I have just been to see a water utility with unmanned pump stations spread over hill country. When a pump stops, a technician drives two hours with a bearing or a valve insert. They want a VTOL fixed-wing cargo drone: electric, straight up from the depot, across on its wing, straight down at the station. They will fly it and pay for its repairs themselves, so whatever breaks in a rough landing should be replaceable on site by one person with hand tools.

What they need:
- 5 kg of payload at no more than 15 kg take-off mass, the limit of their permit.
- Loads are small and heavy. The largest box is 200 x 90 x 55 mm.
- 30 km out and 30 km back with the full load, at about 70 km/h, with a fifth of the charge left.
- Each station has a flat concrete pad, 4 m square.
- Their van rack is 1.5 m long inside, so no packed piece may be longer.
- A 44.4 V aircraft. Their chargers take six-cell, 22.2 V packs only.
- A live picture ahead and straight down, for the landing.
- The autopilot must stay alive if one of its supplies fails.
- Gusts and hard landings to 3 g, 0 to 40 °C, light rain.

We expect to sell 120 a year, to this customer and others like it. The price they accept is about €14,000, which leaves us €6,000 to make one, electronics included.

Our own shop is the usual one for a small aircraft firm: a composites room, machining, sheet metal, plastics forming, printers, cutting tables, paint and an electronics bench. Outside suppliers do casting, moulding, forging, extrusion and plating.

The designer's answer:

**Sixty kilometres with five kilograms**

At 15 kg the aircraft weighs 147 N. Four 17-inch rotors have 0.59 m² of disc, so hovering takes 1.5 kW in theory and about 2.7 kW from the battery. Two six-cell packs of 16 Ah in series give 44.4 V and 710 Wh. A plain multicopter would use four fifths of that in 13 minutes, about 15 km, so the wing has to do the travelling.

With lift ten times drag, cruise at 70 km/h needs 14.7 N x 19.4 m/s = 285 W of thrust power, or about 0.5 kW from the battery. Sixty kilometres take 430 Wh, and two minutes of hover take 90 Wh. That is 73 % of the charge.

**Four fixed lift rotors and a pusher**

Tilting rotors would save motors in cruise. They would also put a loaded, wearing joint under each rotor, on an aircraft whose owner pays for repairs. I fix four lift rotors on two booms at y = ±400 and add a pusher at the tail. Each boom is rolled 4° outward, so that rotor thrust helps in yaw.

Hover takes about 0.9 N m a motor at 6,000 rpm. The motors give 0.9 continuously and 1.6 at peak. At 7,800 rpm thrust rises by (7,800/6,000)² = 1.7. There is no continuous margin, but each hover lasts about half a minute. The pusher needs about 0.7 N m at 6,000 rpm in cruise and is rated at 0.9.

**What the price does to the skins**

Carbon laminate would be the lightest skin. There are 24 thin skins on the aircraft, counting the battery hatch and the wing fairing. At two hours of hand work each, 48 hours at €45 come to €2,160, over a third of the €6,000. I therefore vacuum-form them in ASA sheet and trim them on a router. The formed sheet is 0.7 to 1.1 mm thick and floppy, so routed foam cores back the wing skins, and laser-cut birch plywood makes ribs, floors and most frames. At 120 aircraft a year the complicated pieces, such as motor pods and fin roots, are printed in ASA and need no moulds. The price of this choice is mass, and the check below shows it.

**A wing in three pieces**

The span is 3,378 mm. Split in the middle, each half would be 1,689 mm long and miss the van rack. I split it at y = ±450 instead. The centre section is 1,298 long over its joiners, and each outer panel is 1,269 with its dowel.

Carbon tubes carry the bending. At 3 g each half wing lifts 221 N, centred 718 mm outside the fuselage bolts: 159 N m. The 23 x 20 mm centre spar has a section modulus of 511 mm³, so it sees 310 MPa, ignoring the wing's own weight, which relieves it. I want a proof load on that tube.

ASA grows with heat and carbon hardly does: over 40 K a 1,170 mm panel skin moves about 4.4 mm. Each skin is therefore fast to its spars near the root only, and the outer ribs slide.

**Booms that unplug**

One-piece booms would leave the packed centre wing nearly a metre deep, and a bent end would cost a whole boom. So an aluminium middle tube stays on the wing, and a 20 x 18 carbon arm plugs into each end. A threaded collar draws the arm home, two screws set its rotation, and a three-pole plug for the motor's leads mates inside. At peak thrust of 62 N, 354 mm out from the pylon, the middle tube sees 22 N m over 270 mm³: 81 MPa. Between the wing bolts it sees 23 N m, and the 7 mm slot for the leads leaves it 188 mm³: 122 MPa, 44 % of the yield of 6061.

**Tail, surfaces and legs**

Two fins with 120° between them plug into the tail cone. Their spars meet in an aluminium V, and one latch holds each fin. A tail carried on the booms would have tied the arms together. Ailerons and ruddervators each have one bought servo on a 1:1 linkage. At 110 km/h an aileron needs about 0.25 N m, against 0.6 rated.

The aircraft stands on a nose strut and two ventral fins with a 500 mm track. Two thirds of the weight is on the nose: 295 N at 3 g. With half of that as side drag, the strut's 24 x 8 tang sees about 98 MPa from the drag, and nearly 110 MPa with the upright load added. Each rear foot takes 73 N, 236 mm outside its root, which puts 200 MPa in the 10 x 6 carbon spar at the belly. Where that tube ends, 110 mm down the leg, a 6 mm rod carries on; alone it would see about 520 MPa, so the printed fin round it has to share the load. An outward drag of half the load raises these two to about 280 and 720 MPa. Bonded in, a broken leg would cost the whole fuselage. So each spar plugs 40 mm into its frame, and one screw through a lug ahead of the root holds the leg. A 3 g landing pushes it home with 44 N along the spar, while a side drag of half the load pulls with 28 N.

**A hold under the wing**

The load sits close to the rotors' centre, so the balance shifts little when it is taken out. A side door opens on a floor with two straps and a stop that is set in steps of 10 mm. Two 6 mm plywood beams under the wing deck tie together the frames at both ends of the hold, so the door's opening carries nothing. The packs lie ahead of the wing, against the weight of tail and pusher, under their own hatch.

**Power and leads**

All five motors at peak draw 4 x 35 + 40 = 180 A. The fuse is 200 A, and the packs give 240 A for 30 seconds. Each pack's keyed plug is also its isolator. The lift controllers sit in the centre wing with their cooling fins in the airstream. Power and signal leads run in a duct between the deck beams, above a ceiling that keeps the cargo off them. Two 5 V converters, each with its own fuse, feed separate autopilot inputs. Motors, controllers, servos, autopilot, connectors and carbon tubes are all bought.

**Building it and mending it**

Frames, floors and beams are bonded and bolted into one skeleton. The harness goes in, then the port shells, then the starboard shells close on glass tape behind the seams. Wing, booms, fins and rear legs are built separately and bolted or plugged on. In the field an outer panel or a rear leg comes off with one screw, a fin with two, an arm with its collar and two screws. The nose strut's two screws are under the packs.

**Check against the brief**

- 5 kg within 15 kg: missed. That leaves 10 kg for the aircraft, and my estimate is 11.5 kg, so it lifts 3.5 kg until 1.5 kg is off. The six wing skins must be laid up in carbon, at €540 of hand work, and a weight list must show where the rest comes off, along with what the supplies below add. Structure and drives are sized for 15 kg in all, so the extra mass can't simply be flown.
- Box: met. Between the front wall and the stop, the hold takes 220 x 104 x 60 mm under the straps, less 2 mm of height for screw heads in the floor. A bulky 5 kg load will not fit.
- 60 km with a fifth left: to be tested; 27 % left by calculation at 15 kg, which for now means 3.5 kg of load.
- 4 m pad: met in size, 3.38 m span and 1.50 m length. That leaves 0.31 m beyond each wing tip, so the landing accuracy is to be tested.
- 1.5 m rack: met. The longest piece is the fuselage, 1,352 mm with its propeller off. With the centre wing left on, that piece is 1,298 mm wide; lifting the wing off means unplugging its leads first.
- 44.4 V from 22.2 V packs: met.
- Picture: met. Straight down, the gimbal's camera serves; it tilts from 45° up to 125° down. Ahead, the nose strut hides a strip about 3° wide in the middle of its view, so a small fixed camera looks out of the nose cap, with nothing within 60° of its axis. The video transmitter switches between the two pictures.
- Autopilot supply: met for the loss of either converter, missed for the loss of a pack or the main fuse. Both converters hang on the same two packs in series, so a blown main fuse or a failed pack stops everything. The servos have a single regulator, whose loss takes all four surfaces. Each pack must feed its own converter and its own servo regulator ahead of the main fuse, one set isolated, so that either pack keeps autopilot and surfaces alive. The isolated regulator's size, cooling and place have to be worked out.
- 3 g: to be tested, by proof load on the spar and by drop tests. A landing on one rear leg doubles its stress, so the printed fin's share must be worked out first; if it is too small, the spar's tube has to run further down the leg.
- Heat: to be tested; the sliding ribs allow for it.
- Rain: to be tested. The avionics hatch has a gasket, but the 8 mm cooling holes in the flank are open. They need hoods, and the battery hatch and cargo door need seals; none of these is drawn yet.
- Repair on site: met for arms, panels, fins, nose strut and rear legs; missed for the body's shells, the nose camera, the pitot mast and the belly aerial, which are bonded in. Any of them has to be changed with the whole fuselage, so we offer a wired spare from the first delivery, to which wing and fins move over. This stays open: camera, mast and aerial must become screwed-on pieces, and the utility has yet to say whether a spare fuselage will do for the shells.
- €6,000: not costed. Formed skins, laser-cut plywood and printing serve it. A priced parts list, carbon wing skins and separate supplies included, has to settle it before release.

One more weak spot: the pusher's blade tips pass 33 mm above the ground, so the pad must be clear of stones. The autopilot keeps the pusher stopped through every climb and descent on the rotors; how high these must reach is to be found by test.

The model that follows has neither the separate supplies nor the lighter build yet. The supplies hold up its first flight. Getting the aircraft down to 10 kg holds up its delivery to the utility.

design.py (build123d, millimetres) builds the pieces and their assembly, and ends with product, the parts list, where each made piece names the folder of its shop programs. Its other words: bodies: what moves as one, the first standing still; joins: how the copies of a body hold; joints: a tree, each at 0 in the pose drawn; loops: pins that close a linkage; cables: drawn only; order: each copy with the way it comes from, and how far; show: about six seconds of the product at work; carries: the load of its use; yearly: how many are made in a year; spec: the ratings, loads, sizes and flows of such a product; drives: what moves each axis; tools: tool points with their payload; balances: it walks, flies, swims or balances. Part 1 of 6:

FILE: design.py
"""VT15 lift-plus-cruise cargo drone. x runs aft from the nose, y to starboard, z up from the floor."""

import math
from bisect import bisect
from functools import cache

from build123d import *


PORT, STARBOARD = SIDES = (-1, 1)
UPPER, LOWER = INNER, OUTER = 1, -1
BOND = 0.17  # glue line on a formed skin
SEAM = 0.08  # each skin stops this far from its parting plane
THIN_PLY, PLY, THICK_PLY, ROOT_PLY = 1.5, 3, 4, 6
TAB, TAB_PLAY = 20, 0.15
TRIM_R = 1.5  # inside corners left by the router
SCRAPE_W, SCRAPE_T = 1, 0.2  # the inner edge of a routed opening is scraped off, so that it cuts no lead

# x, keel, crown, half width, fullness
HULL = [(0, 224, 228, 2, 2), (4, 219, 233, 7, 2), (15, 210, 244, 17, 2.1), (25, 202, 252, 25, 2.2), (47, 191, 265, 38, 2.3),
        (78, 183, 279, 49, 2.4), (121, 177, 291, 60, 2.5), (179, 172, 304, 70, 2.5), (269, 168, 320, 78, 2.5),
        (361, 167, 330, 80, 2.5), (480, 167, 336, 80, 2.5), (561, 168, 331, 79, 2.5), (700, 172, 316, 73, 2.5),
        (820, 176, 304, 64, 2.5), (961, 182, 293, 52, 2.4), (1064, 186, 283, 43, 2.3), (1175, 191, 266, 34, 2.1),
        (1280, 198, 248, 25, 2), (1300, 199, 244, 23, 2)]
HULL_WALL, TAIL_WALL, PRINTED_WALL = 1.0, 1.12, 1.2  # the sheet stretches less over the slim tail
TAIL_WALL_X = 925, 955
CAP_X, RING_SEAM, TAIL_X, TAIL_Z = 22, 361, 1280, 223
NOSE_CAMERA, NOSE_LENS, NOSE_CAMERA_AT = (14, 14, 8), (8, 11), (14, 226)  # case; the lens's diameter and length; x and z of the face that it stands on
HATCH_Z, FAIRING_END, FAIRING_Z, AVIONICS_END = 286, 686, 308, 935
COOLING_D, COOLING_IN, COOLING_OUT = 8, [(62 + 12 * k, 222) for k in range(4)], [(931 + 12 * k, 238) for k in range(5)]  # starboard flank
NOSE_VENTS, BODY_DRAIN, VENT_D = ((131, 253), (354, 182), (354, 257)), (370, 185), 2.5
HATCH_VENT, TAIL_VENT, TAIL_VENT_D = (303, 309), (1227, 217), 2
HATCH_SEAL, SEAL_T = 1, 1.5  # the avionics hatch squeezes its foam gasket by a third
TAPE_W, TAPE_T = 16, 0.2  # glass tape laps the seams between the shells
# keel or crown, and x limits; between them the printed frames back the seam
SEAM_TAPES = {"Nose keel tape": (LOWER, 44, 357), "Front keel tape": (LOWER, 365, 440), "Middle keel tape": (LOWER, 484, 953), "Tail keel tape": (LOWER, 993, 1102),
              "Rear keel tape": (LOWER, 1189, 1258), "Tail crown tape": (UPPER, 993, 1102), "Rear crown tape": (UPPER, 1189, 1258)}
LAMP_X = 78
PITOT_Z, PITOT_D, PITOT_LENGTH, MAST_X = 192.5, 3, 34, (12, 48)
HOSE_X, HOSE_SEAT, HOSE_D, NIPPLE_Z = (37, 31), (0.7, 2.8), 3, (7, 3)  # total and static pressure; each hose is bonded in the mast, this far above the probe's axis
BLISTER_X, BLISTER_W, WHIP_END, WHIP_D, WHIP_CAP = (1189, 1227), 12, 1265, 2.5, (4, 5)
KEEL_SCREW_X = 1160

# ---- Frames and floors
NOSE_FRAME_X, STRUT_FRAME_X, CRADLE_FRAME_X, BEARER_X, BAY_FRAME_X, REAR_FRAME_X = 115, 243, 296, 545, 655, 830
FRAME_FLAT = 1.5  # flats leave the skins' seams and flanks free
AIR_Z = 211, 267  # the cooling air passes the cargo bay's end walls through slots too narrow for the load
BEAM_Y, BEAM_Z, TENON_H, DUCT_Y = 37.5, 277, 8, 31  # two beams carry the wing deck; the leads run between them, over a ceiling
JOINT_BOLTS = [(side * y, z) for y, z in ((59, 218), (58, 272)) for side in SIDES]
BATTERY_FLOOR_Z, BATTERY_FLOOR_W, FLOOR_Z, DECK_Z, DECK_END, SHELF_Z = 193, 86, 200, 293, 662, 238
DECK_WINDOWS = (378, 416), (488, 535), (582, 640)
BAY_TAB_Y, AFT_TAB_Y, DECK_TAB_Y, BATTERY_TAB_Y = 36, 12, 36, 22
HATCH_PINS, HATCH_SCREW_X, HATCH_SEAT_Z = [(side * 18, 311) for side in SIDES], 133, 282
SILL_Z, SILL_END, SILL_W, SILL_WINDOWS, AVIONICS_SCREW_X = HATCH_Z - PLY, 944, 9, ((702, 824), (839, 917)), (693, 926)
CARGO_X, GIMBAL_CONTROLLER_X, TEE_NUT_D, TEE_FLANGE = 460, 572, 4.2, (9, 0.8)
CARGO_STRAP_X, CARGO_STRAP_Y, CARGO_STRAP_H = (403, 505), 52, 60  # two straps hold the load down, and a stop holds it against the bay's front wall
STOP_X, STOP_NUT_X, STOP_Y, STOP_HOLES = 554, (534, 584, 634), 34, (20, 30, 40, 50, 60)  # the stop's face is set in steps of 10; its holes are measured from that face
STOP_LENGTH, STOP_H, STOP_T, STOP_FOOT = 68, 22, 3, (28.5, 43.5)
DOOR_X, DOOR_Z, DOOR_R, DOOR_GAP, DOOR_LUG_Y = (374, 645), (206, 278), 10, 0.5, 68  # starboard cargo door
DOOR_SCREWS = [(x, sum(DOOR_Z) / 2) for x in (384, 635)]
SWITCH_AT, SWITCH_D = (690, 250), 12
LONGERON_Y, LONGERON_Z, LONGERON_D = 22, 215, 6
POST_Y, POST_D, POST_TOP, BOLT_X, BOLT_SEAT = 25, 10, 310.5, (438, 552), 317
BUSH_D, BUSH_BORE, BUSH_FLANGE = 7, 4.3, (12, 1.5)

# ---- Batteries and avionics
PACK, PACK_X, PAD_T, STRAP_X, STRAP_W = (185, 45, 73), 119, 1.5, (172, 230), 20
MAIN_PLUG, MAIN_NOSE, MAIN_PITCH = (13, 26, 25), (10.6, 23.6, 11), 13  # QS8: either half, and the plug's keyed nose
MAIN_PLUG_Y, MAIN_PLUG_Z, MAIN_EARS = 40.5, 264, (17.5, -6)  # the halves meet at this z, and the packs' halves stand clear under the hatch; y and z of a socket's screws from there
FUSE_LINK, LINK_Z, LINK_EARS, EAR_T, EAR_D = (18, 60, 21), 209, (34.5, 4), 3, 8  # MIDI holder with its two M5 studs, lugs and cover; y and z of its screws from its middle
BOARD, BOARD_AT, BOARD_HOLES = (116, 80), (756, 0, 209), [(x, y) for x in (-22, 53) for y in (-35, 35)]
# x and y on the board, and the pitch of the two poles
BOARD_SOCKETS = {"rear port lift": (-44, -32, 7.2), "front port lift": (-44, -21, 7.2), "battery": (-43.5, -6, MAIN_PITCH), "pusher": (-44, 10, 7.2), "front starboard lift": (-44, 21, 7.2),
                 "rear starboard lift": (-44, 32, 7.2), "regulator": (0, 32, 5), "5 V": (27.5, -31, 0), "backup": (33.5, 31, 0), "gimbal": (12, 31, 0), "video": (22, 31, 0)}
REGULATOR, REGULATOR_AT = (26, 44, 12), (44, 240)  # on the bay frame's aft face
AUTOPILOT_SIZE, AUTOPILOT_X, SOCKET_PITCH, SOCKET_Y = (64, 44, 14), 15.5, 12, 12
BOARD_T, BOARD_CORNER, STANDOFF_H = 1.6, 3, 30
DAMPER_D, DAMPER_H, DAMPER_CAP, DAMPER_THREAD, DAMPER_WALLS = 12, 8, 6, 3.5, (0.7, 1.3)  # autopilot and gimbal both swing at 35 Hz, a third of the rotors' speed in hover
ESC_HOLE, ESC_BASE = 28, 12
# x, case and depth of its base: these two are screwed into the starboard flank, with their fins in the open air
FLANK_UNITS = {"Video transmitter": (760, (36, 64, 20), 8), "Pusher controller": (880, (36, 76, 24), ESC_BASE)}
FLANK_Z, FLANK_SEAT, FLANK_FRAME, FLANK_WINDOW, FLANK_SCREW_SEAT, FLANK_THREAD, FLANK_BOND = 240, 5.2, (80, 48), (66, 38), 3, 6, 0.3

# ---- Wing, in its own axes: x = 0 at the trailing edge, z = 0 in the chord plane
TRAILING_X, TRAILING_Z, INCIDENCE = 680, 307, 1.5
ROOT_CHORD, END_CHORD, FOIL, CAMBER, EDGE = 295, 150, 0.11, 0.018, 0.9
JOINT_Y, PANEL_END, SPAN = 450, 1620, 3378
SKIN, FIN_SKIN, AILERON_SKIN, RIM = 0.9, 0.75, 0.7, 0.2  # a formed skin is thicker round its nose, where the sheet meets the tool first
RIB_BOND, WEB_BOND, FIN_WEB_BOND = 0.1, ((0.06, 0.06), (0.17, 0.3)), 0.19  # glue lines, at each end of a web: wider where the tool is shallow and the sheet thins less
CORE_NOSE, CORE_GAP, GROOVE_PLAY = 3, 0.1, 0.2  # foam cores keep the skins from buckling; a bead of glue ahead of each backs the leading edge's seam
CORE_WEB, CORE_WINDOWS, WINDOW_R = 5, (32, 46, 78), 5.5  # windows lighten the cores; they widen outboard, where the skins are squeezed less
# y, leading edge, chord, thickness ratio, rise
TIP = [(PANEL_END + BOND, -150, 150, 0.11, 0), (1638, -146, 150, 0.105, 1), (1656, -140, 149, 0.095, 4), (1673, -131, 146, 0.075, 8), (SPAN / 2, -119, 141, 0.045, 13)]
SPAR_X, SPAR_Z, SPAR_D, JOINER_D, JOINER_BORE, SLEEVE_D, JOINER_DEPTH = -210, 4.5, 23, 20, 17, 22, 200
JOINER_GAP = 1  # each joiner is bonded in the centre spar, and its panel slides on until the sleeve's end is this far past it
REAR_SPAR_X, REAR_SPAR_Z, REAR_SPAR_D, DOWEL_D, DOWEL_Y, DOWEL_CHAMFER, LOCK_Y, LOCK_SEAT = -105, 5, 10, 8, (420, 614), 1, 436, 12
DOWEL_FIT, LOCK_W = 7.9, 14  # the dowel's end slides into the rear spar
SLIP = 1.5  # ASA grows with heat and carbon doesn't: a skin is fast to its spars at the root only, and its outer ribs slide on them
PANEL_SPAR = (-185, 5, 18), (-110, 2, 9)  # x, z and diameter at the panel's two ends
CENTRE_RIB_Y = (36, 152.5, 269, 385.5, 444.5)  # inboard faces
PANEL_RIB_Y = (450.5, 611, 644, 947, 1286, 1615)  # inboard faces
SPAR_L = 2 * PANEL_RIB_Y[0]  # each panel stops on the ends of both centre spars, with its dowel's thread under the lock screw
PANEL_RIB_T = (ROOT_PLY, PLY, ROOT_PLY, PLY, PLY, PLY)  # the thick ones pass the spar's moment to the joiner
TIE_X, ROOT_PLUG_X, ROOT_PLUG_Z, ROOT_PLUG_L, ROOT_PIN_L = (-251, -96), (-94, -68), (0, 8), 8, 7
BAY_X, BAY_Z, BLOCK_W = (-190, -120), (-5, 13), 20  # the window between the spars
LIFT_ESC_X, LIFT_ESC_Y, LIFT_ESC, ESC_FINS = (-171, -139), 330, (28, 70, 21), 44
ESC_OPENING, ESC_BOSS, ESC_PLUG_L, BULLET, BULLET_PITCH = ((-186, -124), 107), (9, 4), 10, (3.5, 5), 7.2
CONTACT_D = 4.4  # the crimped barrel of a phase lead's contact
PLUG_X, PLUG_Y, PLUG = (-92, -76, -60), 418, (16, 10, 15)
AILERON_ROOT, HINGE_X, HINGE_Z, AILERON_R, AILERON_CAP, CAP_SPIGOT = 950, -45, 2.4, 5.7, 11, 6
AILERON_DROOP = math.degrees(math.atan(HINGE_Z / -HINGE_X))
SHAFT_D, HINGE_EYE, HINGE_PLATE_T, END_PLAY, SHAFT_OVER = 4, 4.2, 2, 0.5, 6  # each shaft runs on past its last hinge plate
HINGE_Y = AILERON_ROOT, (AILERON_ROOT + PANEL_END - HINGE_PLATE_T) / 2, PANEL_END - HINGE_PLATE_T
AILERON_Y = [(a + HINGE_PLATE_T + END_PLAY, b - END_PLAY) for a, b in zip(HINGE_Y, HINGE_Y[1:])]  # two lengths on one shaft
AILERON_LENGTH, AILERON_SHAFT_L = AILERON_Y[0][1] - AILERON_Y[0][0], PANEL_END + SHAFT_OVER - PANEL_RIB_Y[3]
COVE_X = HINGE_X - 6
WEB_X = COVE_X - 1 - PLY  # the front face of the web that closes the torsion box
GLUE_HOLE = 2

# ---- Servo and linkage: a parallelogram, in axes on the servo's shaft, z outward
PUSHROD, HORN, HORN_T, HORN_EYE, ARM_OFFSET = 62, 14, 1.5, 2.1, 8
SERVO_X, SERVO_Y, SERVO_T, SERVO_MID = (-22, 8), (-34, -4), 10, -7
SERVO_LUGS = [(SERVO_MID + side * 18.5, -12) for side in SIDES]
COVER_SCREWS = [(SERVO_MID + side * 18.5, -27) for side in SIDES]
SERVO_FRAME, SERVO_FRAME_Z, COVER_T = (45, 44), 6.5, 1.2
AILERON_LEAN, RUDDER_LEAN = 5, 0.5  # of the pushrod to the surface's mean line

# ---- Booms and lift drives
BOOM_Y, BOOM_CANT = 400, 4  # each boom is rolled outward, so that its rotors' thrust adds to their torque in yaw
BOOM_Z, BOOM_D, BOOM_BORE, BOOM_DROP = 292.5, 20, 18, 5
HUB_X, MOUTH_X, COLLAR_LENGTH = (68, 916), (365, 713), (29, 38)
COLLAR_D, COLLAR_THREAD, COLLAR_PITCH, COLLAR_REACH, COLLAR_CHAMFER = 25, 22, 1, 12, 0.8  # M22 x 1
FLANGE_D, FLANGE_T, LIP_T, SPIGOT_D, FERRULE_BORE, FERRULE_IN, FERRULE_OUT = 20.6, 3, 3, 17.9, 12, 33, 32
FERRULE_RELIEF = 15, 21  # diameter and depth of the wider bore inside the arm
ARM_PLUG_D, ARM_PLUG_Z, RING_GROOVE = 11, (11, 23), (21.6, 1.5, 10)  # the groove's diameter, width and z for an O-ring 20 x 1
GUIDE_Z, SLOT_W, KNUCKLE, KNUCKLE_D, SOCKET_LENGTH, SOCKET_DEPTH = 28, 3.4, (22, 38, 42), 31, 64, 34.5
CONTACTS = [(3 * math.sin(math.radians(a)), -3 * math.cos(math.radians(a))) for a in (0, 120, 240)]  # of the arm's plug
CUP_ROOM, PLUG_PEG = (10, 28.4, 40), (7.2, 3)  # diameter and z limits of the room behind the contacts; y and diameter of the peg's hole
PIN_D, PIN_L, PIN_HOLE, ARM_PIN, SOCKET_PIN_Z, KEY_Z = 2, 4, 2.1, 20, 56, 17  # a pin clocks each bonded joint of a boom
ARM_GAP = FLANGE_T + LIP_T + 1
PYLON_X, PYLON_W, LEAD_SLOT = (422, 564), 23, (494, 536, 7)
PYLON_SCREW_X, PYLON_SCREW_LEAN, PYLON_SCREW_R = 542, 45, 14  # the outboard screw goes into the tube and sets its roll
MOUNT_X, MOUNT_W, MOUNT_H, MOUNT_T, MOUNT_BORE = (-14, 30, 50, 74), 24, 19, 3.5, 12  # front, end of the seat, shoulder and end of the spigot
NECK_X, MOTOR_PLUG_X = (36, 48), (40, 48, 60)  # the neck is open from above, and the motor's plug lies in it; back of the plug, mouth and back of its socket
LEAD_CHANNEL = (11, 38), 8.2, 2.4  # x limits, width and depth: the three leads pass the bell below the motor's seat
RAIL_X, RAIL_W, RAIL_H = 19, 2.5, 3  # two rails stiffen the seat beside the channel
CLAMP_T, CLAMP_X = 1, (-13, 16, 22, 29)  # front, shoulder, end of the slot and tip of the plate that holds the leads down
MOTOR_D, MOTOR_H, MOTOR_PCD, ROTOR_SCREW_X, POD_SCREW_X = 57, 24.5, 25, 6, 4.5
MOTOR_HOLES = [(a * MOTOR_PCD / 8**0.5, b * MOTOR_PCD / 8**0.5) for a in SIDES for b in SIDES]
SEAT_Z = MOUNT_T - MOUNT_H / 2
MOTOR_Z, ROTOR_HUB, MOTOR_WINDOW = SEAT_Z + CLAMP_T, 5.5, (7.5, 18.5)
POD_INLET = (3, 17), (14, 25)  # x and y limits of the four inlets under the motor
POD_VENT, POD_DRAIN = (10, 3), (24, 16)  # x and z; x and y
# from the hub inboard: x, bottom, top, half width, fullness
POD = [(-42, -1, 1, 1.5, 2), (-33, -5.5, 7, 17, 2.4), (-22, -9.5, 14, 28, 3.2), (-10, -11.5, 19, 32, 4), (0, -11.5, 19.5, 33, 4), (14, -11.5, 19.5, 31, 4),
       (28, -11.5, 17, 24, 3.6), (38, -11.5, 13.5, 18, 3.2), (51, -11.5, 11.5, 11.5, 2)]
# radius, chord, blade angle, thickness ratio, height
LIFT_BLADE = [(9, 14, 0, 0.33, 2.8), (26, 19, 9, 0.22, 3.4), (44, 30, 19, 0.12, 3.4), (64, 38, 22, 0.08, 3), (96, 39, 18, 0.07, 3.6), (130, 34, 14, 0.07, 5),
              (165, 27, 11, 0.07, 6.4), (195, 19, 8, 0.08, 7.4), (216, 8, 7, 0.12, 8)]

# ---- Pusher
TAIL_RING_X, CUP_D, CUP_LENGTH, CUP_WALL, CUP_SCREW_X = 1260, 40, 16, 3, 1271
PUSHER_D, PUSHER_BASE, PUSHER_BELL, PUSHER_SEAT, PUSHER_PCD, PROP_HUB = 49, (28, 8), 32, 49, 19, 11
PUSHER_HOLES = [(a * PUSHER_PCD / 8**0.5, b * PUSHER_PCD / 8**0.5) for a in SIDES for b in SIDES]
PUSHER_LEAD_R, CUP_NOTCH = 15.4, (11.5, 10, 5)  # the leads pass the cup to starboard: the notch's radius, width and depth
PUSHER_BLADE = [(9, 16, 15, 0.5, 6), (28, 20, 40, 0.25, 8), (55, 29, 36, 0.13, 8), (90, 32, 24, 0.1, 7), (125, 28, 18, 0.09, 6), (160, 20, 14, 0.09, 6), (190, 7, 12, 0.12, 6)]

# ---- V-tail, in its own axes: x as the aircraft's, y along the fin from the line where the two fins' planes meet
FIN_LEAN, FIN_Z = 60, 236  # from upright: 120 degrees between the fins put the neutral point at x = 550, 25 behind the empty aircraft's centre of gravity
# y, leading edge, trailing edge
FIN = [(0, 1050, 1279), (52, 1061, 1277), (173, 1086, 1274), (289, 1112, 1275), (410, 1134, 1278), (434, 1141, 1280), (467, 1159, 1283), (499, 1183, 1289), (520, 1222, 1294), (538, 1268, 1300)]
FIN_STATIONS = (10, 50, 90, 130, 170, 210, 250, 290, 330, 370, 409, 442, 469, 492, 507, 519, 529, 538)
FIN_FOIL, FIN_ROOT_TOP, FIN_RIB_Y, FIN_VENT = 0.085, 73, 410, (1279, 524)
RUDDER_X, RUDDER_R, RUDDER_Y, FIN_COVE_X = 1221, 5, (57, 407.5), 1215
RUDDER_SHAFT_Y = 40, FIN_RIB_Y + SHAFT_OVER
RUDDER_HOLES = [(0, 64), (41, 61), (41, 399)]  # the first lets glue in to the shaft, which is fast at the foot only; the others vent the hollow
HINGE_NOTCH_Y, HINGE_NOTCH_D = (160, 380), 3.5  # three notches in the outer skin drain the hinge's gap
FIN_WEB_X = FIN_COVE_X - 1 - PLY
FIN_SPAR_X, FIN_SPAR_D, FIN_DOWEL_X, FIN_DOWEL_D, FIN_SOCKET_Y, FIN_LEAD_X = 1179, 8, 1112, 6, 7, 1136
FIN_SPAR_Y, FIN_SPAR_BORE, SPAR_PLUG_L = (4, FIN_RIB_Y + 7), 6, 50  # a rod fills the spar's root, where the joiner bears on it
V_JOINER, V_JOINER_BORE, V_JOINER_MOUTH, V_JOINER_WALL = (12, 26), 8.1, 9, 2.5  # side and length of its square arms; the fin frame's wall round them
FIN_PLUG, FIN_PLUG_Y, AERIAL_PLUG, AERIAL_PLUG_Y = (10, 12), 35, (4, 10), 22  # diameter and length; the servo's plug mates as the fin slides home
FIN_NOSE, FIN_PINS, FIN_BOOT, KEY_FLAT = (7, 7), (1.6, 4), (13, 9, 1.2), 1  # the plug's nose; the pins' circle and length; diameter, length and floor of the socket's boot; each has a flat aft
FIN_FRAMES = (1104, 1144), (1149, 1187)
ROOT_SCREWS = (1204, 45), (1229, 44)  # the heel is in one piece with the root, so the second only sits in it
LATCH_X, LATCH_W, LATCH_Z, LATCH_Y, LATCH_SCREW_Z, LATCH_SCREW_Y = 1156, 27, 224, 86, 232, 67  # the latch reaches down the tail cone to its z, and up the fin to its y
AERIAL = (1244, 48, -4.6), (1272, 48, -2.3), (1271, 34, -2.5)
AERIAL_WAY = (1244, 10, 0), (1244, 42, 0), (1244, 48, -3.6)  # of its lead

# ---- Legs
VENTRAL_ROOT, VENTRAL_FOOT, VENTRAL_T = (929, 1043), (1005, 1048), (21, 11)
VENTRAL_Y, VENTRAL_Z, VENTRAL_TILT, TRACK = 14, 183.6, 12, 250  # wide enough to stand with one outer panel on
VENTRAL_SPAR_X, VENTRAL_SPAR_D, VENTRAL_FRAME = {PORT: 970, STARBOARD: 982}, 10, (955, 991)  # the spars cross
VENTRAL_SPAR_S, VENTRAL_ROD_S, VENTRAL_ROD_D = (-40, 110), (70, 262), 6  # from the belly toward the foot
LEG_SCREW_X, LEG_SEAT_Z, LEG_INSERT_Z, LEG_LUG = 921, 177.5, 183.6, (9, 17)  # each leg plugs in, and a screw through a lug ahead of its root holds it; the lug's width and length
BELLY_SCREW_X, BELLY_SCREW_Y, BELLY_SCREW_LEAN = (942, 1010, 1018), 25.5, 25  # into two rails of the ventral frame
STRUT_TOP, STRUT_BOTTOM, STRUT_Z, STRUT_T, STRUT_R, STRUT_THREAD = (251, 284), (238.5, 252.5), (19, 167.3), 8, 3, 13
TANG_X, TANG_TOP, TANG_SCREWS, TIE_HOLE = (256, 280), 188, (261, 275), (276, 159, 5)
STRUT_SOCKET_Z, STRUT_SOCKET_W, STRUT_FLANGE, TANG_PLAY = 171.5, 16, (40, 3), 0.1
FOOT_X, FOOT_D, FOOT_H, FOOT_BORES, STEM_D, STEM_BORE = sum(STRUT_BOTTOM) / 2, 38, 10, (4.5, 8), 7, 4.3

# ---- Camera gimbal, in axes on the ball's centre
BALL_AT, BALL_R, CHEEK_R, DRUM_HALF, CHEEK_Y = (462, 0, 124), 40.5, 37.5, 22, (23, 25.5, 41)
SADDLE_R, SADDLE_Z, PAN_HUB_D, PAN_Z, PAN_H = 37, (22, 40.5), 36, 50.5, 14.5  # the saddle pans 2.5 under the keel
PAN_SEAT = PAN_Z - 4.5
GIMBAL_PLATE_T, GIMBAL_DAMPERS = 3, [(x, y) for x in (-25, 25) for y in (-18, 18)]
TILT_D, TILT_FACE, PAN_SCREW, TILT_SCREW, TILT_LEAD_Z, CAMERA_W = 28, -11.5, 10, 8, 7, 19

WING = Pos(TRAILING_X, 0, TRAILING_Z) * Rot(0, INCIDENCE, 0)
FINS = {side: Pos(0, 0, FIN_Z) * Rot(90 - side * FIN_LEAN, 0, 0) for side in SIDES}
BASE = (Align.CENTER, Align.CENTER, Align.MIN)


# ================================================================ lofting and small features

def between(rows, x):
    """The row at x, on smooth curves through the given rows."""
    k = min(max(bisect([row[0] for row in rows], x) - 1, 0), len(rows) - 2)

    def rate(i):
        return [(b - a) / (rows[i + 1][0] - rows[i][0]) for a, b in zip(rows[i], rows[i + 1])]

    def slope(i):
        return [2 * p * q / (p + q) if p * q > 0 else 0 for p, q in zip(rate(max(i - 1, 0)), rate(min(i, len(rows) - 2)))]

    h = rows[k + 1][0] - rows[k][0]
    t = (x - rows[k][0]) / h
    return [(1 + 2 * t) * (1 - t) ** 2 * a + t * (1 - t) ** 2 * h * p + t * t * (3 - 2 * t) * b + t * t * (t - 1) * h * q
            for a, b, p, q in zip(rows[k], rows[k + 1], slope(k), slope(k + 1))][1:]


def steps(first, last, count):
    return [first + (last - first) * k / count for k in range(count + 1)]


def station(rows, x, inset=0):
    """Bottom, top, half width and fullness of a body at x, a wall's thickness inside its surface."""
    low, high, half, full = between(rows, x)
    lean = [math.hypot(1, b - a) for a, b in zip(between(rows, x - 0.5), between(rows, x + 0.5))]
    return low + inset * lean[0], high - inset * lean[1], half - inset * lean[2], full


def oval(low, high, half, full):
    """A body's section in the flat: two flanks that meet at the keel and the crown with a little draft."""
    flanks = []
    for side in SIDES:
        points = []
        for a in steps(0, math.pi, 12):
            r = (abs(math.cos(a)) ** full + abs(math.sin(a)) ** full) ** (-1 / full)
            points.append((side * half * r * math.sin(a), (low + high) / 2 + (high - low) / 2 * r * math.cos(a)))
        ways = [Vector(way * side, -0.03) * (half * math.pi / 12) for way in (1, -1)]
        flanks.append(Edge.make_spline(points, ways, parameters=list(range(13)), scale=False))
    return Wire(flanks)


def body(rows, stations, inset=0):
    return Solid.make_loft([Plane.YZ.offset(x) * oval(*station(rows, x, inset)) for x in stations])


NOSE_STATIONS, BODY_STATIONS = steps(CAP_X - 10, RING_SEAM + 15, 28), steps(RING_SEAM - 15, TAIL_X + 15, 30)


@cache
def nose_body(inset=0):
    return body(HULL, NOSE_STATIONS, inset)


@cache
def main_body(inset=0):
    return body(HULL, BODY_STATIONS, inset)


def hull_wall(x):
    return between([(0, HULL_WALL), (TAIL_WALL_X[0], HULL_WALL), (TAIL_WALL_X[1], TAIL_WALL), (2 * TAIL_X, TAIL_WALL)], x)[0]


@cache
def main_hollow():
    return Solid.make_loft([Plane.YZ.offset(x) * oval(*station(HULL, x, hull_wall(x))) for x in BODY_STATIONS])


def hull_half_width(x, z, inset=0):
    low, high, half, full = station(HULL, x, inset)
    return half * max(1 - abs((2 * z - low - high) / (high - low)) ** full, 0) ** (1 / full)


def foil(lead, chord, ratio, camber, face, inset=0, end=1, ease=0):
    """Points on one face of a NACA four-digit section from its nose aft. Behind the nose the inset grows by ease."""
    def height(u):
        thick = 1.4845 * u**0.5 - 0.63 * u - 1.758 * u**2 + 1.4215 * u**3 - 0.518 * u**4
        return chord * (face * ratio * thick + 4 * camber * u * (1 - u)) + face * EDGE * u

    points = [(lead + inset, 0)]
    for a in steps(0, math.pi / 2, 16)[1:]:
        u = end * (1 - math.cos(a))
        way = Vector(chord * 1e-5, height(u + 1e-5) - height(u)).normalized() * face * (inset + ease * min(u / 0.15, 1) ** 4)
        points.append((lead + chord * u + way.Y, height(u) - way.X))
    return points


def closed(points, corners=()):
    """A spline through the points, closed by straight lines through the corners."""
    rim = [points[-1], *corners, points[0]]
    return Wire([Edge.make_spline(points, parameters=list(range(len(points)))), *(Edge.make_line(a, b) for a, b in zip(rim, rim[1:]))])


def full_foil(*shape, **more):
    return closed(foil(*shape, UPPER, **more)[:0:-1] + foil(*shape, LOWER, **more))


def half_foil(shape, face, inset=0, skirt=3):
    """One face of a section, with a skirt that runs on past the chord plane."""
    points = foil(*shape, face, inset + RIM, ease=-RIM) if inset else foil(*shape, face)
    return closed(points, [(points[-1][0] + 3, points[-1][1] - face * 0.3), (points[-1][0] + 3, -face * skirt), (points[0][0] - 0.1, -face * skirt)])


def across(y):
    """The plane of a wing or fin section at y: its x is x and its y is z."""
    return Plane.XZ.offset(-y)


def chord_at(y):
    return ROOT_CHORD + (END_CHORD - ROOT_CHORD) * (abs(y) - JOINT_Y) / (PANEL_END - JOINT_Y)


def wing_shape(chord=ROOT_CHORD):
    return -chord, chord, FOIL, CAMBER


def fin_shape(y, wall=0):
    """Inside a wall the swept nose lies further aft."""
    lead, trail = between(FIN, y)
    aft = wall * (math.hypot(1, lead - between(FIN, y - 1)[0]) - 1)
    return lead + aft, trail - lead - aft, FIN_FOIL * (trail - lead) / (trail - lead - aft), 0


def slab(x=(-2000, 2000), y=(-2000, 2000), z=(-2000, 2000)):
    (x0, x1), (y0, y1), (z0, z1) = sorted(x), sorted(y), sorted(z)
    return Solid.make_box(x1 - x0, y1 - y0, z1 - z0, Plane((x0, y0, z0)))


def rod(start, way, d, length):
    return Solid.make_cylinder(d / 2, length, Plane(Vector(start), z_dir=Vector(way)))


def panel(x, y, r=0):
    """A rectangle between limits, with round corners."""
    (x0, x1), (y0, y1) = sorted(x), sorted(y)
    face = Face.make_rect(x1 - x0, y1 - y0, Plane(((x0 + x1) / 2, (y0 + y1) / 2, 0)))
    return face.fillet_2d(r, face.vertices()) if r else face


def about(middle, size):
    return middle - size / 2, middle + size / 2


def turned(profile):
    """A solid of revolution about z from (diameter, z) corners."""
    return Solid.revolve(Face(Wire.make_polygon([(d / 2, 0, z) for d, z in profile])), 360, Axis.Z)


def facing(point, way):
    return Plane(Vector(point), z_dir=Vector(way)).location


def spot(place, x=0, y=0, z=0):
    return (place * Pos(x, y, z)).position


def heading(place, x=0, y=0, z=1):
    return spot(place, x, y, z) - place.position


# ================================================================ fuselage skins

def wing_line(face, gap):
    """One face of the wing's root section as seen from the side, a gap outside it."""
    return [tuple(spot(WING, x, 0, z))[::2] for x, z in foil(*wing_shape(), face, -gap)]


def hatch_cut():
    return panel((80, RING_SEAM + 20), (HATCH_Z, 360))


def saddle_cut():
    """What the wing, its fairing and the avionics hatch take from the body shells."""
    under = wing_line(LOWER, 0.4)
    corners = [(FAIRING_END, under[-1][1]), (FAIRING_END, HATCH_Z), (AVIONICS_END, HATCH_Z), (AVIONICS_END, 360), (RING_SEAM - 20, 360), (RING_SEAM - 20, under[0][1])]
    face = Face(closed(under, corners))
    return face.fillet_2d(6, [v for v in face.vertices() if v.Y == HATCH_Z])


def fairing_cuts():
    """In plan: the fairing's edges, whose inside rests on the wing."""
    def edge(side, seat):
        return [(x, side * hull_half_width(x, z, HULL_WALL)) for x, z in seat]

    nose, *over = wing_line(UPPER, BOND)
    over = [(x, *between(over, x)) for x in (387, 391, *steps(397, TRAILING_X - 1, 22))]
    ahead = [(x, nose[1] + 0.5) for x in (RING_SEAM - 8, nose[0] - 2)]
    return [Face(closed(edge(side, over), [(TRAILING_X + 20, side * 52), (TRAILING_X + 20, side * 90), (ahead[0][0], side * 90), *edge(side, ahead)])) for side in SIDES]


def door_cut(gap=0):
    return panel((DOOR_X[0] + gap, DOOR_X[1] - gap), (DOOR_Z[0] + gap, DOOR_Z[1] - gap), DOOR_R - gap)


# The notch in the keel: x limits and half width
STRUT_NOTCH = (TANG_X[0] - 2, TANG_X[1] + 2), STRUT_T / 2 + 0.4


def flank_hole(side, x, z, d):
    return (x, side * (hull_half_width(x, z) + 5), z), (0, -side, 0), d, 14


def seam_hole(x, face, d):
    low, high, *_ = station(HULL, x)
    return (x, 0, high + 5 if face == UPPER else low - 5), (0, 0, -face), d, 12


def fin_reach(x, offset, clear=0):
    """How far along the starboard fin a line parallel to its mean plane leaves the hull."""
    inside, outside = 5, 90
    for _ in range(20):
        middle = (inside + outside) / 2
        y = middle * math.sin(math.radians(FIN_LEAN)) - offset * math.cos(math.radians(FIN_LEAN))
        z = FIN_Z + middle * math.cos(math.radians(FIN_LEAN)) + offset * math.sin(math.radians(FIN_LEAN))
        inside, outside = (middle, outside) if abs(y) < hull_half_width(x, z, -clear) else (inside, middle)
    return inside


def ventral_spar(side):
    """Where a ventral fin's spar passes the belly, and its way down to the foot."""
    root = Vector(VENTRAL_SPAR_X[side], side * VENTRAL_Y, VENTRAL_Z)
    return root, (Vector(sum(VENTRAL_FOOT) / 2 - 4, side * TRACK, 0) - root).normalized()


def belly_screw(side, x):
    """Where a screw beside a ventral fin's root meets the belly, and its way out."""
    low, high, half, full = station(HULL, x)
    z = (low + high) / 2 - (high - low) / 2 * (1 - (BELLY_SCREW_Y / half) ** full) ** (1 / full)
    return Vector(x, side * BELLY_SCREW_Y, z), Vector(0, 0, -1).rotate(Axis.X, side * BELLY_SCREW_LEAN)


def nose_holes(side):
    """Start, way, diameter and depth of each drilled hole."""
    holes = [*(flank_hole(side, *at, VENT_D) for at in NOSE_VENTS), seam_hole(LAMP_X, UPPER, 5.2), *(seam_hole(x, LOWER, 4) for x in HOSE_X)]
    return holes + [flank_hole(side, *at, COOLING_D) for at in COOLING_IN] * (side == STARBOARD)


def body_holes(side):
    root, way = ventral_spar(side)
    holes = [flank_hole(side, *BODY_DRAIN, VENT_D), flank_hole(side, *TAIL_VENT, TAIL_VENT_D), flank_hole(side, LATCH_X, LATCH_SCREW_Z, 3.4), (root + way * 12, -way, VENTRAL_SPAR_D + 0.4, 26),
             seam_hole(BALL_AT[0], LOWER, PAN_HUB_D + 4), seam_hole(KEEL_SCREW_X, LOWER, 3.4), seam_hole(sum(BLISTER_X) / 2, LOWER, 4), *(seam_hole(CUP_SCREW_X, face, 6.2) for face in (UPPER, LOWER))]
    for x, d in ((FIN_SPAR_X, FIN_SPAR_D + 0.4), (FIN_DOWEL_X, FIN_DOWEL_D + 0.4), (FIN_LEAD_X, FIN_PLUG[0] + 2), (AERIAL[0][0], AERIAL_PLUG[0] + 2)):
        holes.append((spot(FINS[side], x, fin_reach(x, 0) + 5), heading(FINS[side], 0, -1, 0), d, 12))
    holes += [(seat + out * 3, -out, 2.4, 7) for seat, out in (belly_screw(side, x) for x in BELLY_SCREW_X)]
    holes.append(((LEG_SCREW_X, side * VENTRAL_Y, 170), (0, 0, 1), 3.4, 20))
    return holes + [flank_hole(side, *SWITCH_AT, SWITCH_D + 0.2), *(flank_hole(side, *at, COOLING_D) for at in COOLING_OUT)] * (side == STARBOARD)


def drilled(holes):
    return [rod(*hole) for hole in holes]


def widened(cut):
    return Face(cut.outer_wire().offset_2d(SCRAPE_W))


def flank_window(name, gap=0):
    return panel(about(FLANK_UNITS[name][0], FLANK_WINDOW[0] - 2 * gap), about(FLANK_Z, FLANK_WINDOW[1] - 2 * gap), WINDOW_R - gap)


def flank_seat(name):
    """Where a unit's base bears on its frame: y runs aft along the flank, z out of it."""
    x = FLANK_UNITS[name][0]
    slope = hull_half_width(x + 0.5, FLANK_Z) - hull_half_width(x - 0.5, FLANK_Z)
    return Plane((x, hull_half_width(x, FLANK_Z) - FLANK_SEAT, FLANK_Z), x_dir=(0, 0, 1), z_dir=(-slope, 1, 0)).location


def make_nose_shell(side):
    with BuildPart() as part:
        add(nose_body())
        add(slab((CAP_X + SEAM, RING_SEAM - SEAM), (side * SEAM, side * 100)), mode=Mode.INTERSECT)
        add(nose_body(HULL_WALL), mode=Mode.SUBTRACT)
        extrude(Plane.XZ * hatch_cut(), amount=100, both=True, mode=Mode.SUBTRACT)
        add(slab(STRUT_NOTCH[0], about(0, 2 * STRUT_NOTCH[1]), (150, 180)), mode=Mode.SUBTRACT)
        add(drilled(nose_holes(side)), mode=Mode.SUBTRACT)
    return part.part


def make_body_shell(side):
    with BuildPart() as part:
        add(main_body())
        add(slab((RING_SEAM + SEAM, TAIL_X), (side * SEAM, side * 100)), mode=Mode.INTERSECT)
        add(main_hollow(), mode=Mode.SUBTRACT)
        extrude(Plane.XZ * saddle_cut(), amount=100, both=True, mode=Mode.SUBTRACT)
        extrude(Pos(0, 0, SILL_Z) * floor_outline(REAR_FRAME_X, AVIONICS_END - 7, HATCH_Z, 0, -0.6), amount=PLY + 1, dir=(0, 0, 1), mode=Mode.SUBTRACT)  # the sharp inner edge is scraped off
        if side == STARBOARD:
            extrude([Plane.XZ * cut for cut in (door_cut(), *map(flank_window, FLANK_UNITS))], amount=100, both=True, mode=Mode.SUBTRACT)
        rims = [Pos(0, -SCRAPE_W) * saddle_cut() & panel((0, FAIRING_END + 1), (HATCH_Z + 8, 360)), *(widened(flank_window(name)) for name in FLANK_UNITS if side == STARBOARD)]
        add([extrude(Plane.XZ * rim, amount=100, both=True, mode=Mode.PRIVATE) & main_body(HULL_WALL - SCRAPE_T) for rim in rims], mode=Mode.SUBTRACT)
        add(drilled(body_holes(side)), mode=Mode.SUBTRACT)
    return part.part


def make_seam_tape(name):
    """Bonded into the port shell; the starboard shell closes on its free half."""
    face, x0, x1 = SEAM_TAPES[name]

    def layer(x, inset):
        flanks = oval(*station(HULL, x, hull_wall(x) + inset)).edges().sort_by(Axis.X)
        ends = [max((0, 1), key=lambda t: face * (flank @ t).Y) for flank in flanks]
        halves = [[flank @ abs(end - s / flank.length) for s in steps(0, TAPE_W / 2, 3)] for flank, end in zip(flanks, ends)]
        return Edge.make_spline(halves[0][:0:-1] + halves[1], parameters=list(range(7)))

    def section(x):
        outer, inner = layer(x, RIB_BOND), layer(x, RIB_BOND + TAPE_T)
        return Plane.YZ.offset(x) * Wire([outer, inner, *(Edge.make_line(outer @ t, inner @ t) for t in (0, 1))])

    with BuildPart() as part:
        add(Solid.make_loft([section(x) for x in steps(x0, x1, math.ceil((x1 - x0) / 20))]))
        add([slab(STRUT_NOTCH[0], about(0, 2 * STRUT_NOTCH[1])), rod(*seam_hole(sum(BLISTER_X) / 2, LOWER, 4))], mode=Mode.SUBTRACT)
    return part.part


HATCH_HOLES = [seam_hole(HATCH_SCREW_X, UPPER, 7), *(((HATCH_VENT[0], side * hull_half_width(*HATCH_VENT), HATCH_VENT[1] + 5), (0, 0, -1), VENT_D, 12) for side in SIDES)]
FAIRING_HOLES = [((x, side * POST_Y, 345), (0, 0, -1), 9, 24) for x in BOLT_X for side in SIDES]


def make_battery_hatch():
    with BuildPart() as part:
        add(nose_body())
        add(slab((CAP_X, RING_SEAM - 0.4), z=(HATCH_Z + 0.3, 360)), mode=Mode.INTERSECT)
        add(nose_body(HULL_WALL), mode=Mode.SUBTRACT)
        add(drilled(HATCH_HOLES), mode=Mode.SUBTRACT)
    return part.part


def make_wing_fairing():
    with BuildPart() as part:
        add(main_body())
        add(slab((RING_SEAM + 0.2, FAIRING_END - 0.9), z=(FAIRING_Z + 0.4, 360)), mode=Mode.INTERSECT)
        add(main_body(HULL_WALL), mode=Mode.SUBTRACT)
        extrude(fairing_cuts(), amount=400, dir=(0, 0, 1), mode=Mode.SUBTRACT)
        add(drilled(FAIRING_HOLES), mode=Mode.SUBTRACT)
    return part.part


def make_cargo_door():
    with BuildPart() as part:
        add(main_body())
        extrude(Plane.XZ * door_cut(DOOR_GAP), amount=100, dir=(0, 1, 0), mode=Mode.INTERSECT)
        pads = [slab(about(x, 14), (DOOR_LUG_Y, 100), about(z, 24)) for x, z in DOOR_SCREWS]
        add(main_body(PRINTED_WALL).cut(*pads), mode=Mode.SUBTRACT)
        for x, z in DOOR_SCREWS:
            add([rod((x, DOOR_LUG_Y, z), (0, 1, 0), 3.4, 20), rod((x, DOOR_LUG_Y + 5, z), (0, 1, 0), 6.5, 20)], mode=Mode.SUBTRACT)
    return part.part


def hatch_window():
    window = floor_outline(SILL_WINDOWS[0][0], SILL_WINDOWS[1][1], SILL_Z, PLY, SILL_W)
    return window.fillet_2d(5, window.vertices())


def make_avionics_hatch():
    """End walls and a flange close it against the gasket; its two bosses stand on the sill."""
    x0, x1, seat = FAIRING_END + DOOR_GAP, AVIONICS_END - DOOR_GAP, HATCH_Z + HATCH_SEAL
    with BuildPart() as part:
        add(main_body())
        extrude(Plane.XZ * panel((x0, x1), (seat, 360), 6 - DOOR_GAP), amount=100, both=True, mode=Mode.INTERSECT)
        extrude(Pos(0, 0, HATCH_Z) * floor_outline(x0 - 1, x1 + 1, seat, 0.7, inside=False), amount=40, dir=(0, 0, 1), mode=Mode.INTERSECT)  # blunt long edges
        with BuildSketch(Plane.XZ, mode=Mode.PRIVATE) as room:
            add(panel((x0 + PRINTED_WALL, x1 - PRINTED_WALL), (seat + PRINTED_WALL, 360), 6 - DOOR_GAP - PRINTED_WALL))
        add(main_body(PRINTED_WALL) & extrude(room.sketch, amount=100, both=True, mode=Mode.PRIVATE), mode=Mode.SUBTRACT)
        extrude(Pos(0, 0, HATCH_Z) * hatch_window(), amount=HATCH_SEAL + PRINTED_WALL + 0.1, dir=(0, 0, 1), mode=Mode.SUBTRACT)
        for x in AVIONICS_SCREW_X:
            add([slab(about(x, 2 * (AVIONICS_SCREW_X[0] - x0) - 1), about(0, 12), (seat + PRINTED_WALL / 2, 360)) & main_body(0.5), rod((x, 0, HATCH_Z), (0, 0, 1), 7, 3)])
            add([rod((x, 0, HATCH_Z), (0, 0, 1), 3.4, 20), rod((x, 0, HATCH_Z + 5), (0, 0, 1), 6.5, 40)], mode=Mode.SUBTRACT)
    return part.part


def make_hatch_gasket():
    with BuildPart() as part:
        with BuildSketch():
            add(floor_outline(FAIRING_END + 1, AVIONICS_END - 1.5, HATCH_Z, SEAL_T, 1))
            add([hatch_window(), *(circle(x, 0, 7.5) for x in AVIONICS_SCREW_X)], mode=Mode.SUBTRACT)
        extrude(amount=SEAL_T)
    return part.part


def make_door_lug():
    """Bonded to a frame, 20 from the screw."""
    with BuildPart() as part:
        with BuildSketch(Plane.XY.offset(-10)):
            Polygon((-19.9, -14), (6, -8), (6, 8), (-19.9, 14), align=None)
        extrude(amount=10)
        Hole(2, 7.5)
    return part.part


def make_flank_frame(name):
    """Bonded behind the shell, with a lip that fills the window flush. The unit is bedded on it with sealant, and screwed from outside."""
    into = flank_seat(name).inverse()
    with BuildPart() as part:
        with BuildSketch():
            RectangleRounded(*FLANK_FRAME[::-1], 6)
        extrude(amount=2 * FLANK_SEAT)
        add(into * main_body(HULL_WALL + FLANK_BOND), mode=Mode.INTERSECT)
        add(into * (Solid.extrude(Plane.XZ * flank_window(name, TAB_PLAY), (0, 100, 0)) & main_body()) & slab(z=(0, 2 * FLANK_SEAT)))
        add(slab(about(0, FLANK_UNITS[name][1][0] - 3), about(0, ESC_FINS + 1)), mode=Mode.SUBTRACT)
        add([rod((0, side * ESC_HOLE, z), (0, 0, 1), d, FLANK_SEAT) for side in SIDES for z, d in ((0, 3.4), (FLANK_SCREW_SEAT, 6.5))], mode=Mode.SUBTRACT)
    return part.part


def make_nose_cap():
    with BuildPart() as part:
        add(body(HULL, (0, 1.5, 4, 7.5, 12, 17, CAP_X)))
        extrude(Plane.YZ * Face(oval(*station(HULL, CAP_X - 0.6))), amount=CAP_X, dir=(1, 0, 0), mode=Mode.INTERSECT)
        blunt = extrude(Plane.YZ * Face(oval(*station(HULL, CAP_X + 4, HULL_WALL + BOND))), amount=2 * CAP_X, dir=(1, 0, 0), mode=Mode.PRIVATE)
        add(body(HULL, steps(CAP_X - 1, CAP_X + 5, 2), HULL_WALL + BOND) & blunt)  # the spigot that the shells close on
        x, z = NOSE_CAMERA_AT
        add(body(HULL, steps(x, CAP_X + 6, 5), 3.2), mode=Mode.SUBTRACT)
        add([slab((-5, x - NOSE_LENS[1])), rod((0, 0, z), (1, 0, 0), NOSE_LENS[0] + 0.2, x + 1)], mode=Mode.SUBTRACT)  # a blunt tip, and the lens's bore
    return part.part


def make_pitot_mast():
    with BuildPart() as part:
        with BuildSketch(Plane.XZ):
            Polygon((MAST_X[0], PITOT_Z - 2.6), (MAST_X[1] + 6, PITOT_Z - 2.6), (MAST_X[1] + 6, 206), (MAST_X[0] + 20, 206), (MAST_X[0], PITOT_Z + 2.6), align=None)
        extrude(amount=3, both=True)
        add(nose_body(-0.1), mode=Mode.SUBTRACT)
        add(slab((MAST_X[1] - 3, 80)), mode=Mode.SUBTRACT)
        add([rod((0, 0, PITOT_Z), (1, 0, 0), PITOT_D + 0.2, HOSE_X[0] + 1), rod((HOSE_X[1], 0, PITOT_Z), (0, 0, 1), HOSE_D / 2, 10)], mode=Mode.SUBTRACT)
        add([rod((x, 0, PITOT_Z + z), (0, 0, 1), HOSE_D + 0.2, 10) for x, z in zip(HOSE_X, (-1, HOSE_SEAT[1]))], mode=Mode.SUBTRACT)
    return part.part


def whip_place():
    low = [station(HULL, x)[0] - 2.6 for x in (BLISTER_X[1] - 12, WHIP_END)]
    return facing((BLISTER_X[1] - 12, 0, low[0]), (WHIP_END - BLISTER_X[1] + 12, 0, low[1] - low[0]))

def make_aerial_blister():
    middle = sum(BLISTER_X) / 2
    with BuildPart() as part:
        with BuildSketch(Plane.XY.offset(187)):
            with Locations((middle, 0)):
                Ellipse((BLISTER_X[1] - BLISTER_X[0]) / 2 - 4, BLISTER_W / 2 - 2)
        with BuildSketch(Plane.XY.offset(197)):
            with Locations((middle + 2, 0)):
                Ellipse((BLISTER_X[1] - BLISTER_X[0]) / 2 + 5, BLISTER_W / 2 + 1)
        loft()
        add(main_body(-0.1), mode=Mode.SUBTRACT)
        add([rod(spot(whip_place(), z=-8), heading(whip_place()), WHIP_D + 0.2, 40), rod((middle, 0, 189), (0, 0, 1), 4, 10)], mode=Mode.SUBTRACT)
    return part.part


# ================================================================ frames and floors

def frame_outline(x, gap=BOND):
    """What fits inside the skins at a station, as (y, z)."""
    a, b = station(HULL, x, HULL_WALL + gap), station(HULL, x + PLY, HULL_WALL + gap)
    low, high, half = max(a[0], b[0]), min(a[1], b[1]), min(a[2], b[2])
    return Face(oval(low, high, half, a[3])) & panel(about(0, 2 * (half - FRAME_FLAT)), (low + FRAME_FLAT, high - FRAME_FLAT))


def floor_outline(x0, x1, z, thick, margin=0, inside=True):
    """What fits inside the skins at a height, or within their outside, as (x, y)."""
    edge = [(x, min(hull_half_width(x, level, hull_wall(x) + BOND if inside else 0) for level in (z, z + thick)) - margin) for x in steps(x0, x1, 8)]
    flanks = [Edge.make_spline([(x, side * y) for x, y in edge]) for side in SIDES]
    return Face(Wire([*flanks, *(Edge.make_line(flanks[0] @ t, flanks[1] @ t) for t in (0, 1))]))


def tab_slots(y, z, thick):
    return [panel(about(side * y, TAB + 2 * TAB_PLAY), (z - TAB_PLAY, z + thick + TAB_PLAY)) for side in SIDES]


def tabs(x0, x1, y):
    return [panel((x0, x1), about(side * y, TAB)) for side in SIDES]


def mortises():
    return [panel(about(side * BEAM_Y, ROOT_PLY + 2 * TAB_PLAY), (BEAM_Z - TAB_PLAY, BEAM_Z + TENON_H + TAB_PLAY)) for side in SIDES]


def make_nose_frame():
    with BuildPart() as part:
        with BuildSketch():
            add(frame_outline(NOSE_FRAME_X))
            add(panel((-80, 80), (HATCH_SEAT_Z, 340)), mode=Mode.SUBTRACT)
            add([*tab_slots(BATTERY_TAB_Y, BATTERY_FLOOR_Z, THICK_PLY), *tab_slots(BATTERY_TAB_Y, SHELF_Z, PLY)], mode=Mode.SUBTRACT)
            add([panel((-38, 38), z, 8) for z in ((203, SHELF_Z - 4), (SHELF_Z + PLY + 4, 271))], mode=Mode.SUBTRACT)  # sensor and receiver come out here
            with Locations((0, 185.5)):
                Circle(3.5, mode=Mode.SUBTRACT)
        extrude(amount=PLY)
    return part.part


LOOM_HOLE = (-26, 184)  # the nose's leads run under the floors


def make_cradle_frame(x):
    """One at each end of the nose strut's socket."""
    with BuildPart() as part:
        with BuildSketch():
            add(frame_outline(x))
            add([panel((-80, 80), (HATCH_Z - 1, 340)), panel(about(0, 2 * PACK[1] + 5), (BATTERY_FLOOR_Z, 340))], mode=Mode.SUBTRACT)
            with Locations(*JOINT_BOLTS, LOOM_HOLE, (-LOOM_HOLE[0], LOOM_HOLE[1])):
                Circle(4.5, mode=Mode.SUBTRACT)
        extrude(amount=PLY)
    return part.part


# y and z of the screws that hold the main sockets and the fuse
POWER_SCREWS = [*((side * MAIN_PLUG_Y + way * MAIN_EARS[0], MAIN_PLUG_Z + MAIN_EARS[1]) for side in SIDES for way in SIDES), *((side * LINK_EARS[0], LINK_Z + LINK_EARS[1]) for side in SIDES)]


def make_joint_frame(aft):
    """The two frames that are bolted face to face at the ring seam."""
    with BuildPart() as part:
        with BuildSketch():
            outline = frame_outline(RING_SEAM, 0.19) if aft else frame_outline(RING_SEAM - PLY)
            add(outline)
            if aft:  # clear of the wing's fairing
                add(panel((-90, 90), (FAIRING_Z, 340)) - Pos(0, -1.5) * outline, mode=Mode.SUBTRACT)
            add([panel((-16, 16), (BEAM_Z, DECK_Z - 2.5), 4), panel((-13, 13), (LINK_Z + 14, AIR_Z[1]), 8)], mode=Mode.SUBTRACT)
            add([panel((side * 22, side * 50), (LINK_Z + 16, MAIN_PLUG_Z - 20), 8) for side in SIDES], mode=Mode.SUBTRACT)
            with Locations(*POWER_SCREWS):  # tee nuts in the nose's frame, and room for their flanges in the body's
                Circle(TEE_FLANGE[0] / 2 + 0.3 if aft else TEE_NUT_D / 2, mode=Mode.SUBTRACT)
            add([*tab_slots(BAY_TAB_Y, FLOOR_Z, PLY), *tab_slots(DECK_TAB_Y, DECK_Z, THICK_PLY), *mortises()] if aft else tab_slots(BATTERY_TAB_Y, BATTERY_FLOOR_Z, THICK_PLY), mode=Mode.SUBTRACT)
            with Locations(*JOINT_BOLTS, *HATCH_PINS):
                Circle(2.25, mode=Mode.SUBTRACT)
            with Locations(LOOM_HOLE, (-LOOM_HOLE[0], LOOM_HOLE[1])):
                Circle(4.5, mode=Mode.SUBTRACT)
        extrude(amount=PLY)
    return part.part


def make_floor_bearer():
    with BuildPart() as part:
        with BuildSketch():
            add(frame_outline(BEARER_X))
            add([panel((-90, 90), (FLOOR_Z, 340)), panel((-36, 36), (178, 193), 7)], mode=Mode.SUBTRACT)
        extrude(amount=PLY)
    return part.part


def make_bay_frame():
    with BuildPart() as part:
        with BuildSketch():
            add(frame_outline(BAY_FRAME_X))
            add([panel((-90, 90), (DECK_Z, 340)), panel(about(0, 2 * DUCT_Y), (BEAM_Z, 340), 3), panel((-34, 34), (180, 193), 6)], mode=Mode.SUBTRACT)
            add([*mortises(), *(panel((side * 4, side * 26), AIR_Z, 8) for side in SIDES), panel((-56, -34), AIR_Z, 8)], mode=Mode.SUBTRACT)
            add([*tab_slots(BAY_TAB_Y, FLOOR_Z, PLY), *tab_slots(AFT_TAB_Y, FLOOR_Z, PLY)], mode=Mode.SUBTRACT)
        extrude(amount=PLY)
    return part.part


def make_rear_frame():
    with BuildPart() as part:
        with BuildSketch():
            add(frame_outline(REAR_FRAME_X))
            add([panel((-90, 90), (SILL_Z, 340)), panel((-44, 44), (224, 254), 12), panel((-22, 22), (184, 194), 4), *tab_slots(AFT_TAB_Y, FLOOR_Z, PLY)], mode=Mode.SUBTRACT)
            with Locations(*[(side * LONGERON_Y, LONGERON_Z) for side in SIDES]):
                Circle(LONGERON_D / 2 + 0.1, mode=Mode.SUBTRACT)
        extrude(amount=PLY)
    return part.part


def make_battery_floor():
    with BuildPart() as part:
        with BuildSketch():
            add([panel((NOSE_FRAME_X + PLY, RING_SEAM - PLY), about(0, BATTERY_FLOOR_W)), *tabs(NOSE_FRAME_X, RING_SEAM - SEAM, BATTERY_TAB_Y)])
            add([panel(x, (-26, 26), 8) for x in ((128, 158), (186, 216), (308, 350))], mode=Mode.SUBTRACT)
            with Locations(*[(x, 0) for x in TANG_SCREWS]):
                Circle(4.5, mode=Mode.SUBTRACT)
        extrude(amount=THICK_PLY)
    return part.part


def make_sensor_shelf():
    with BuildPart() as part:
        with BuildSketch():
            add([panel((NOSE_FRAME_X - 46, NOSE_FRAME_X), (-34, 34)), *tabs(NOSE_FRAME_X - 1, NOSE_FRAME_X + PLY, BATTERY_TAB_Y)])
            fillet(vertices().group_by(Axis.X)[0], 16)
        extrude(amount=PLY)
    return part.part
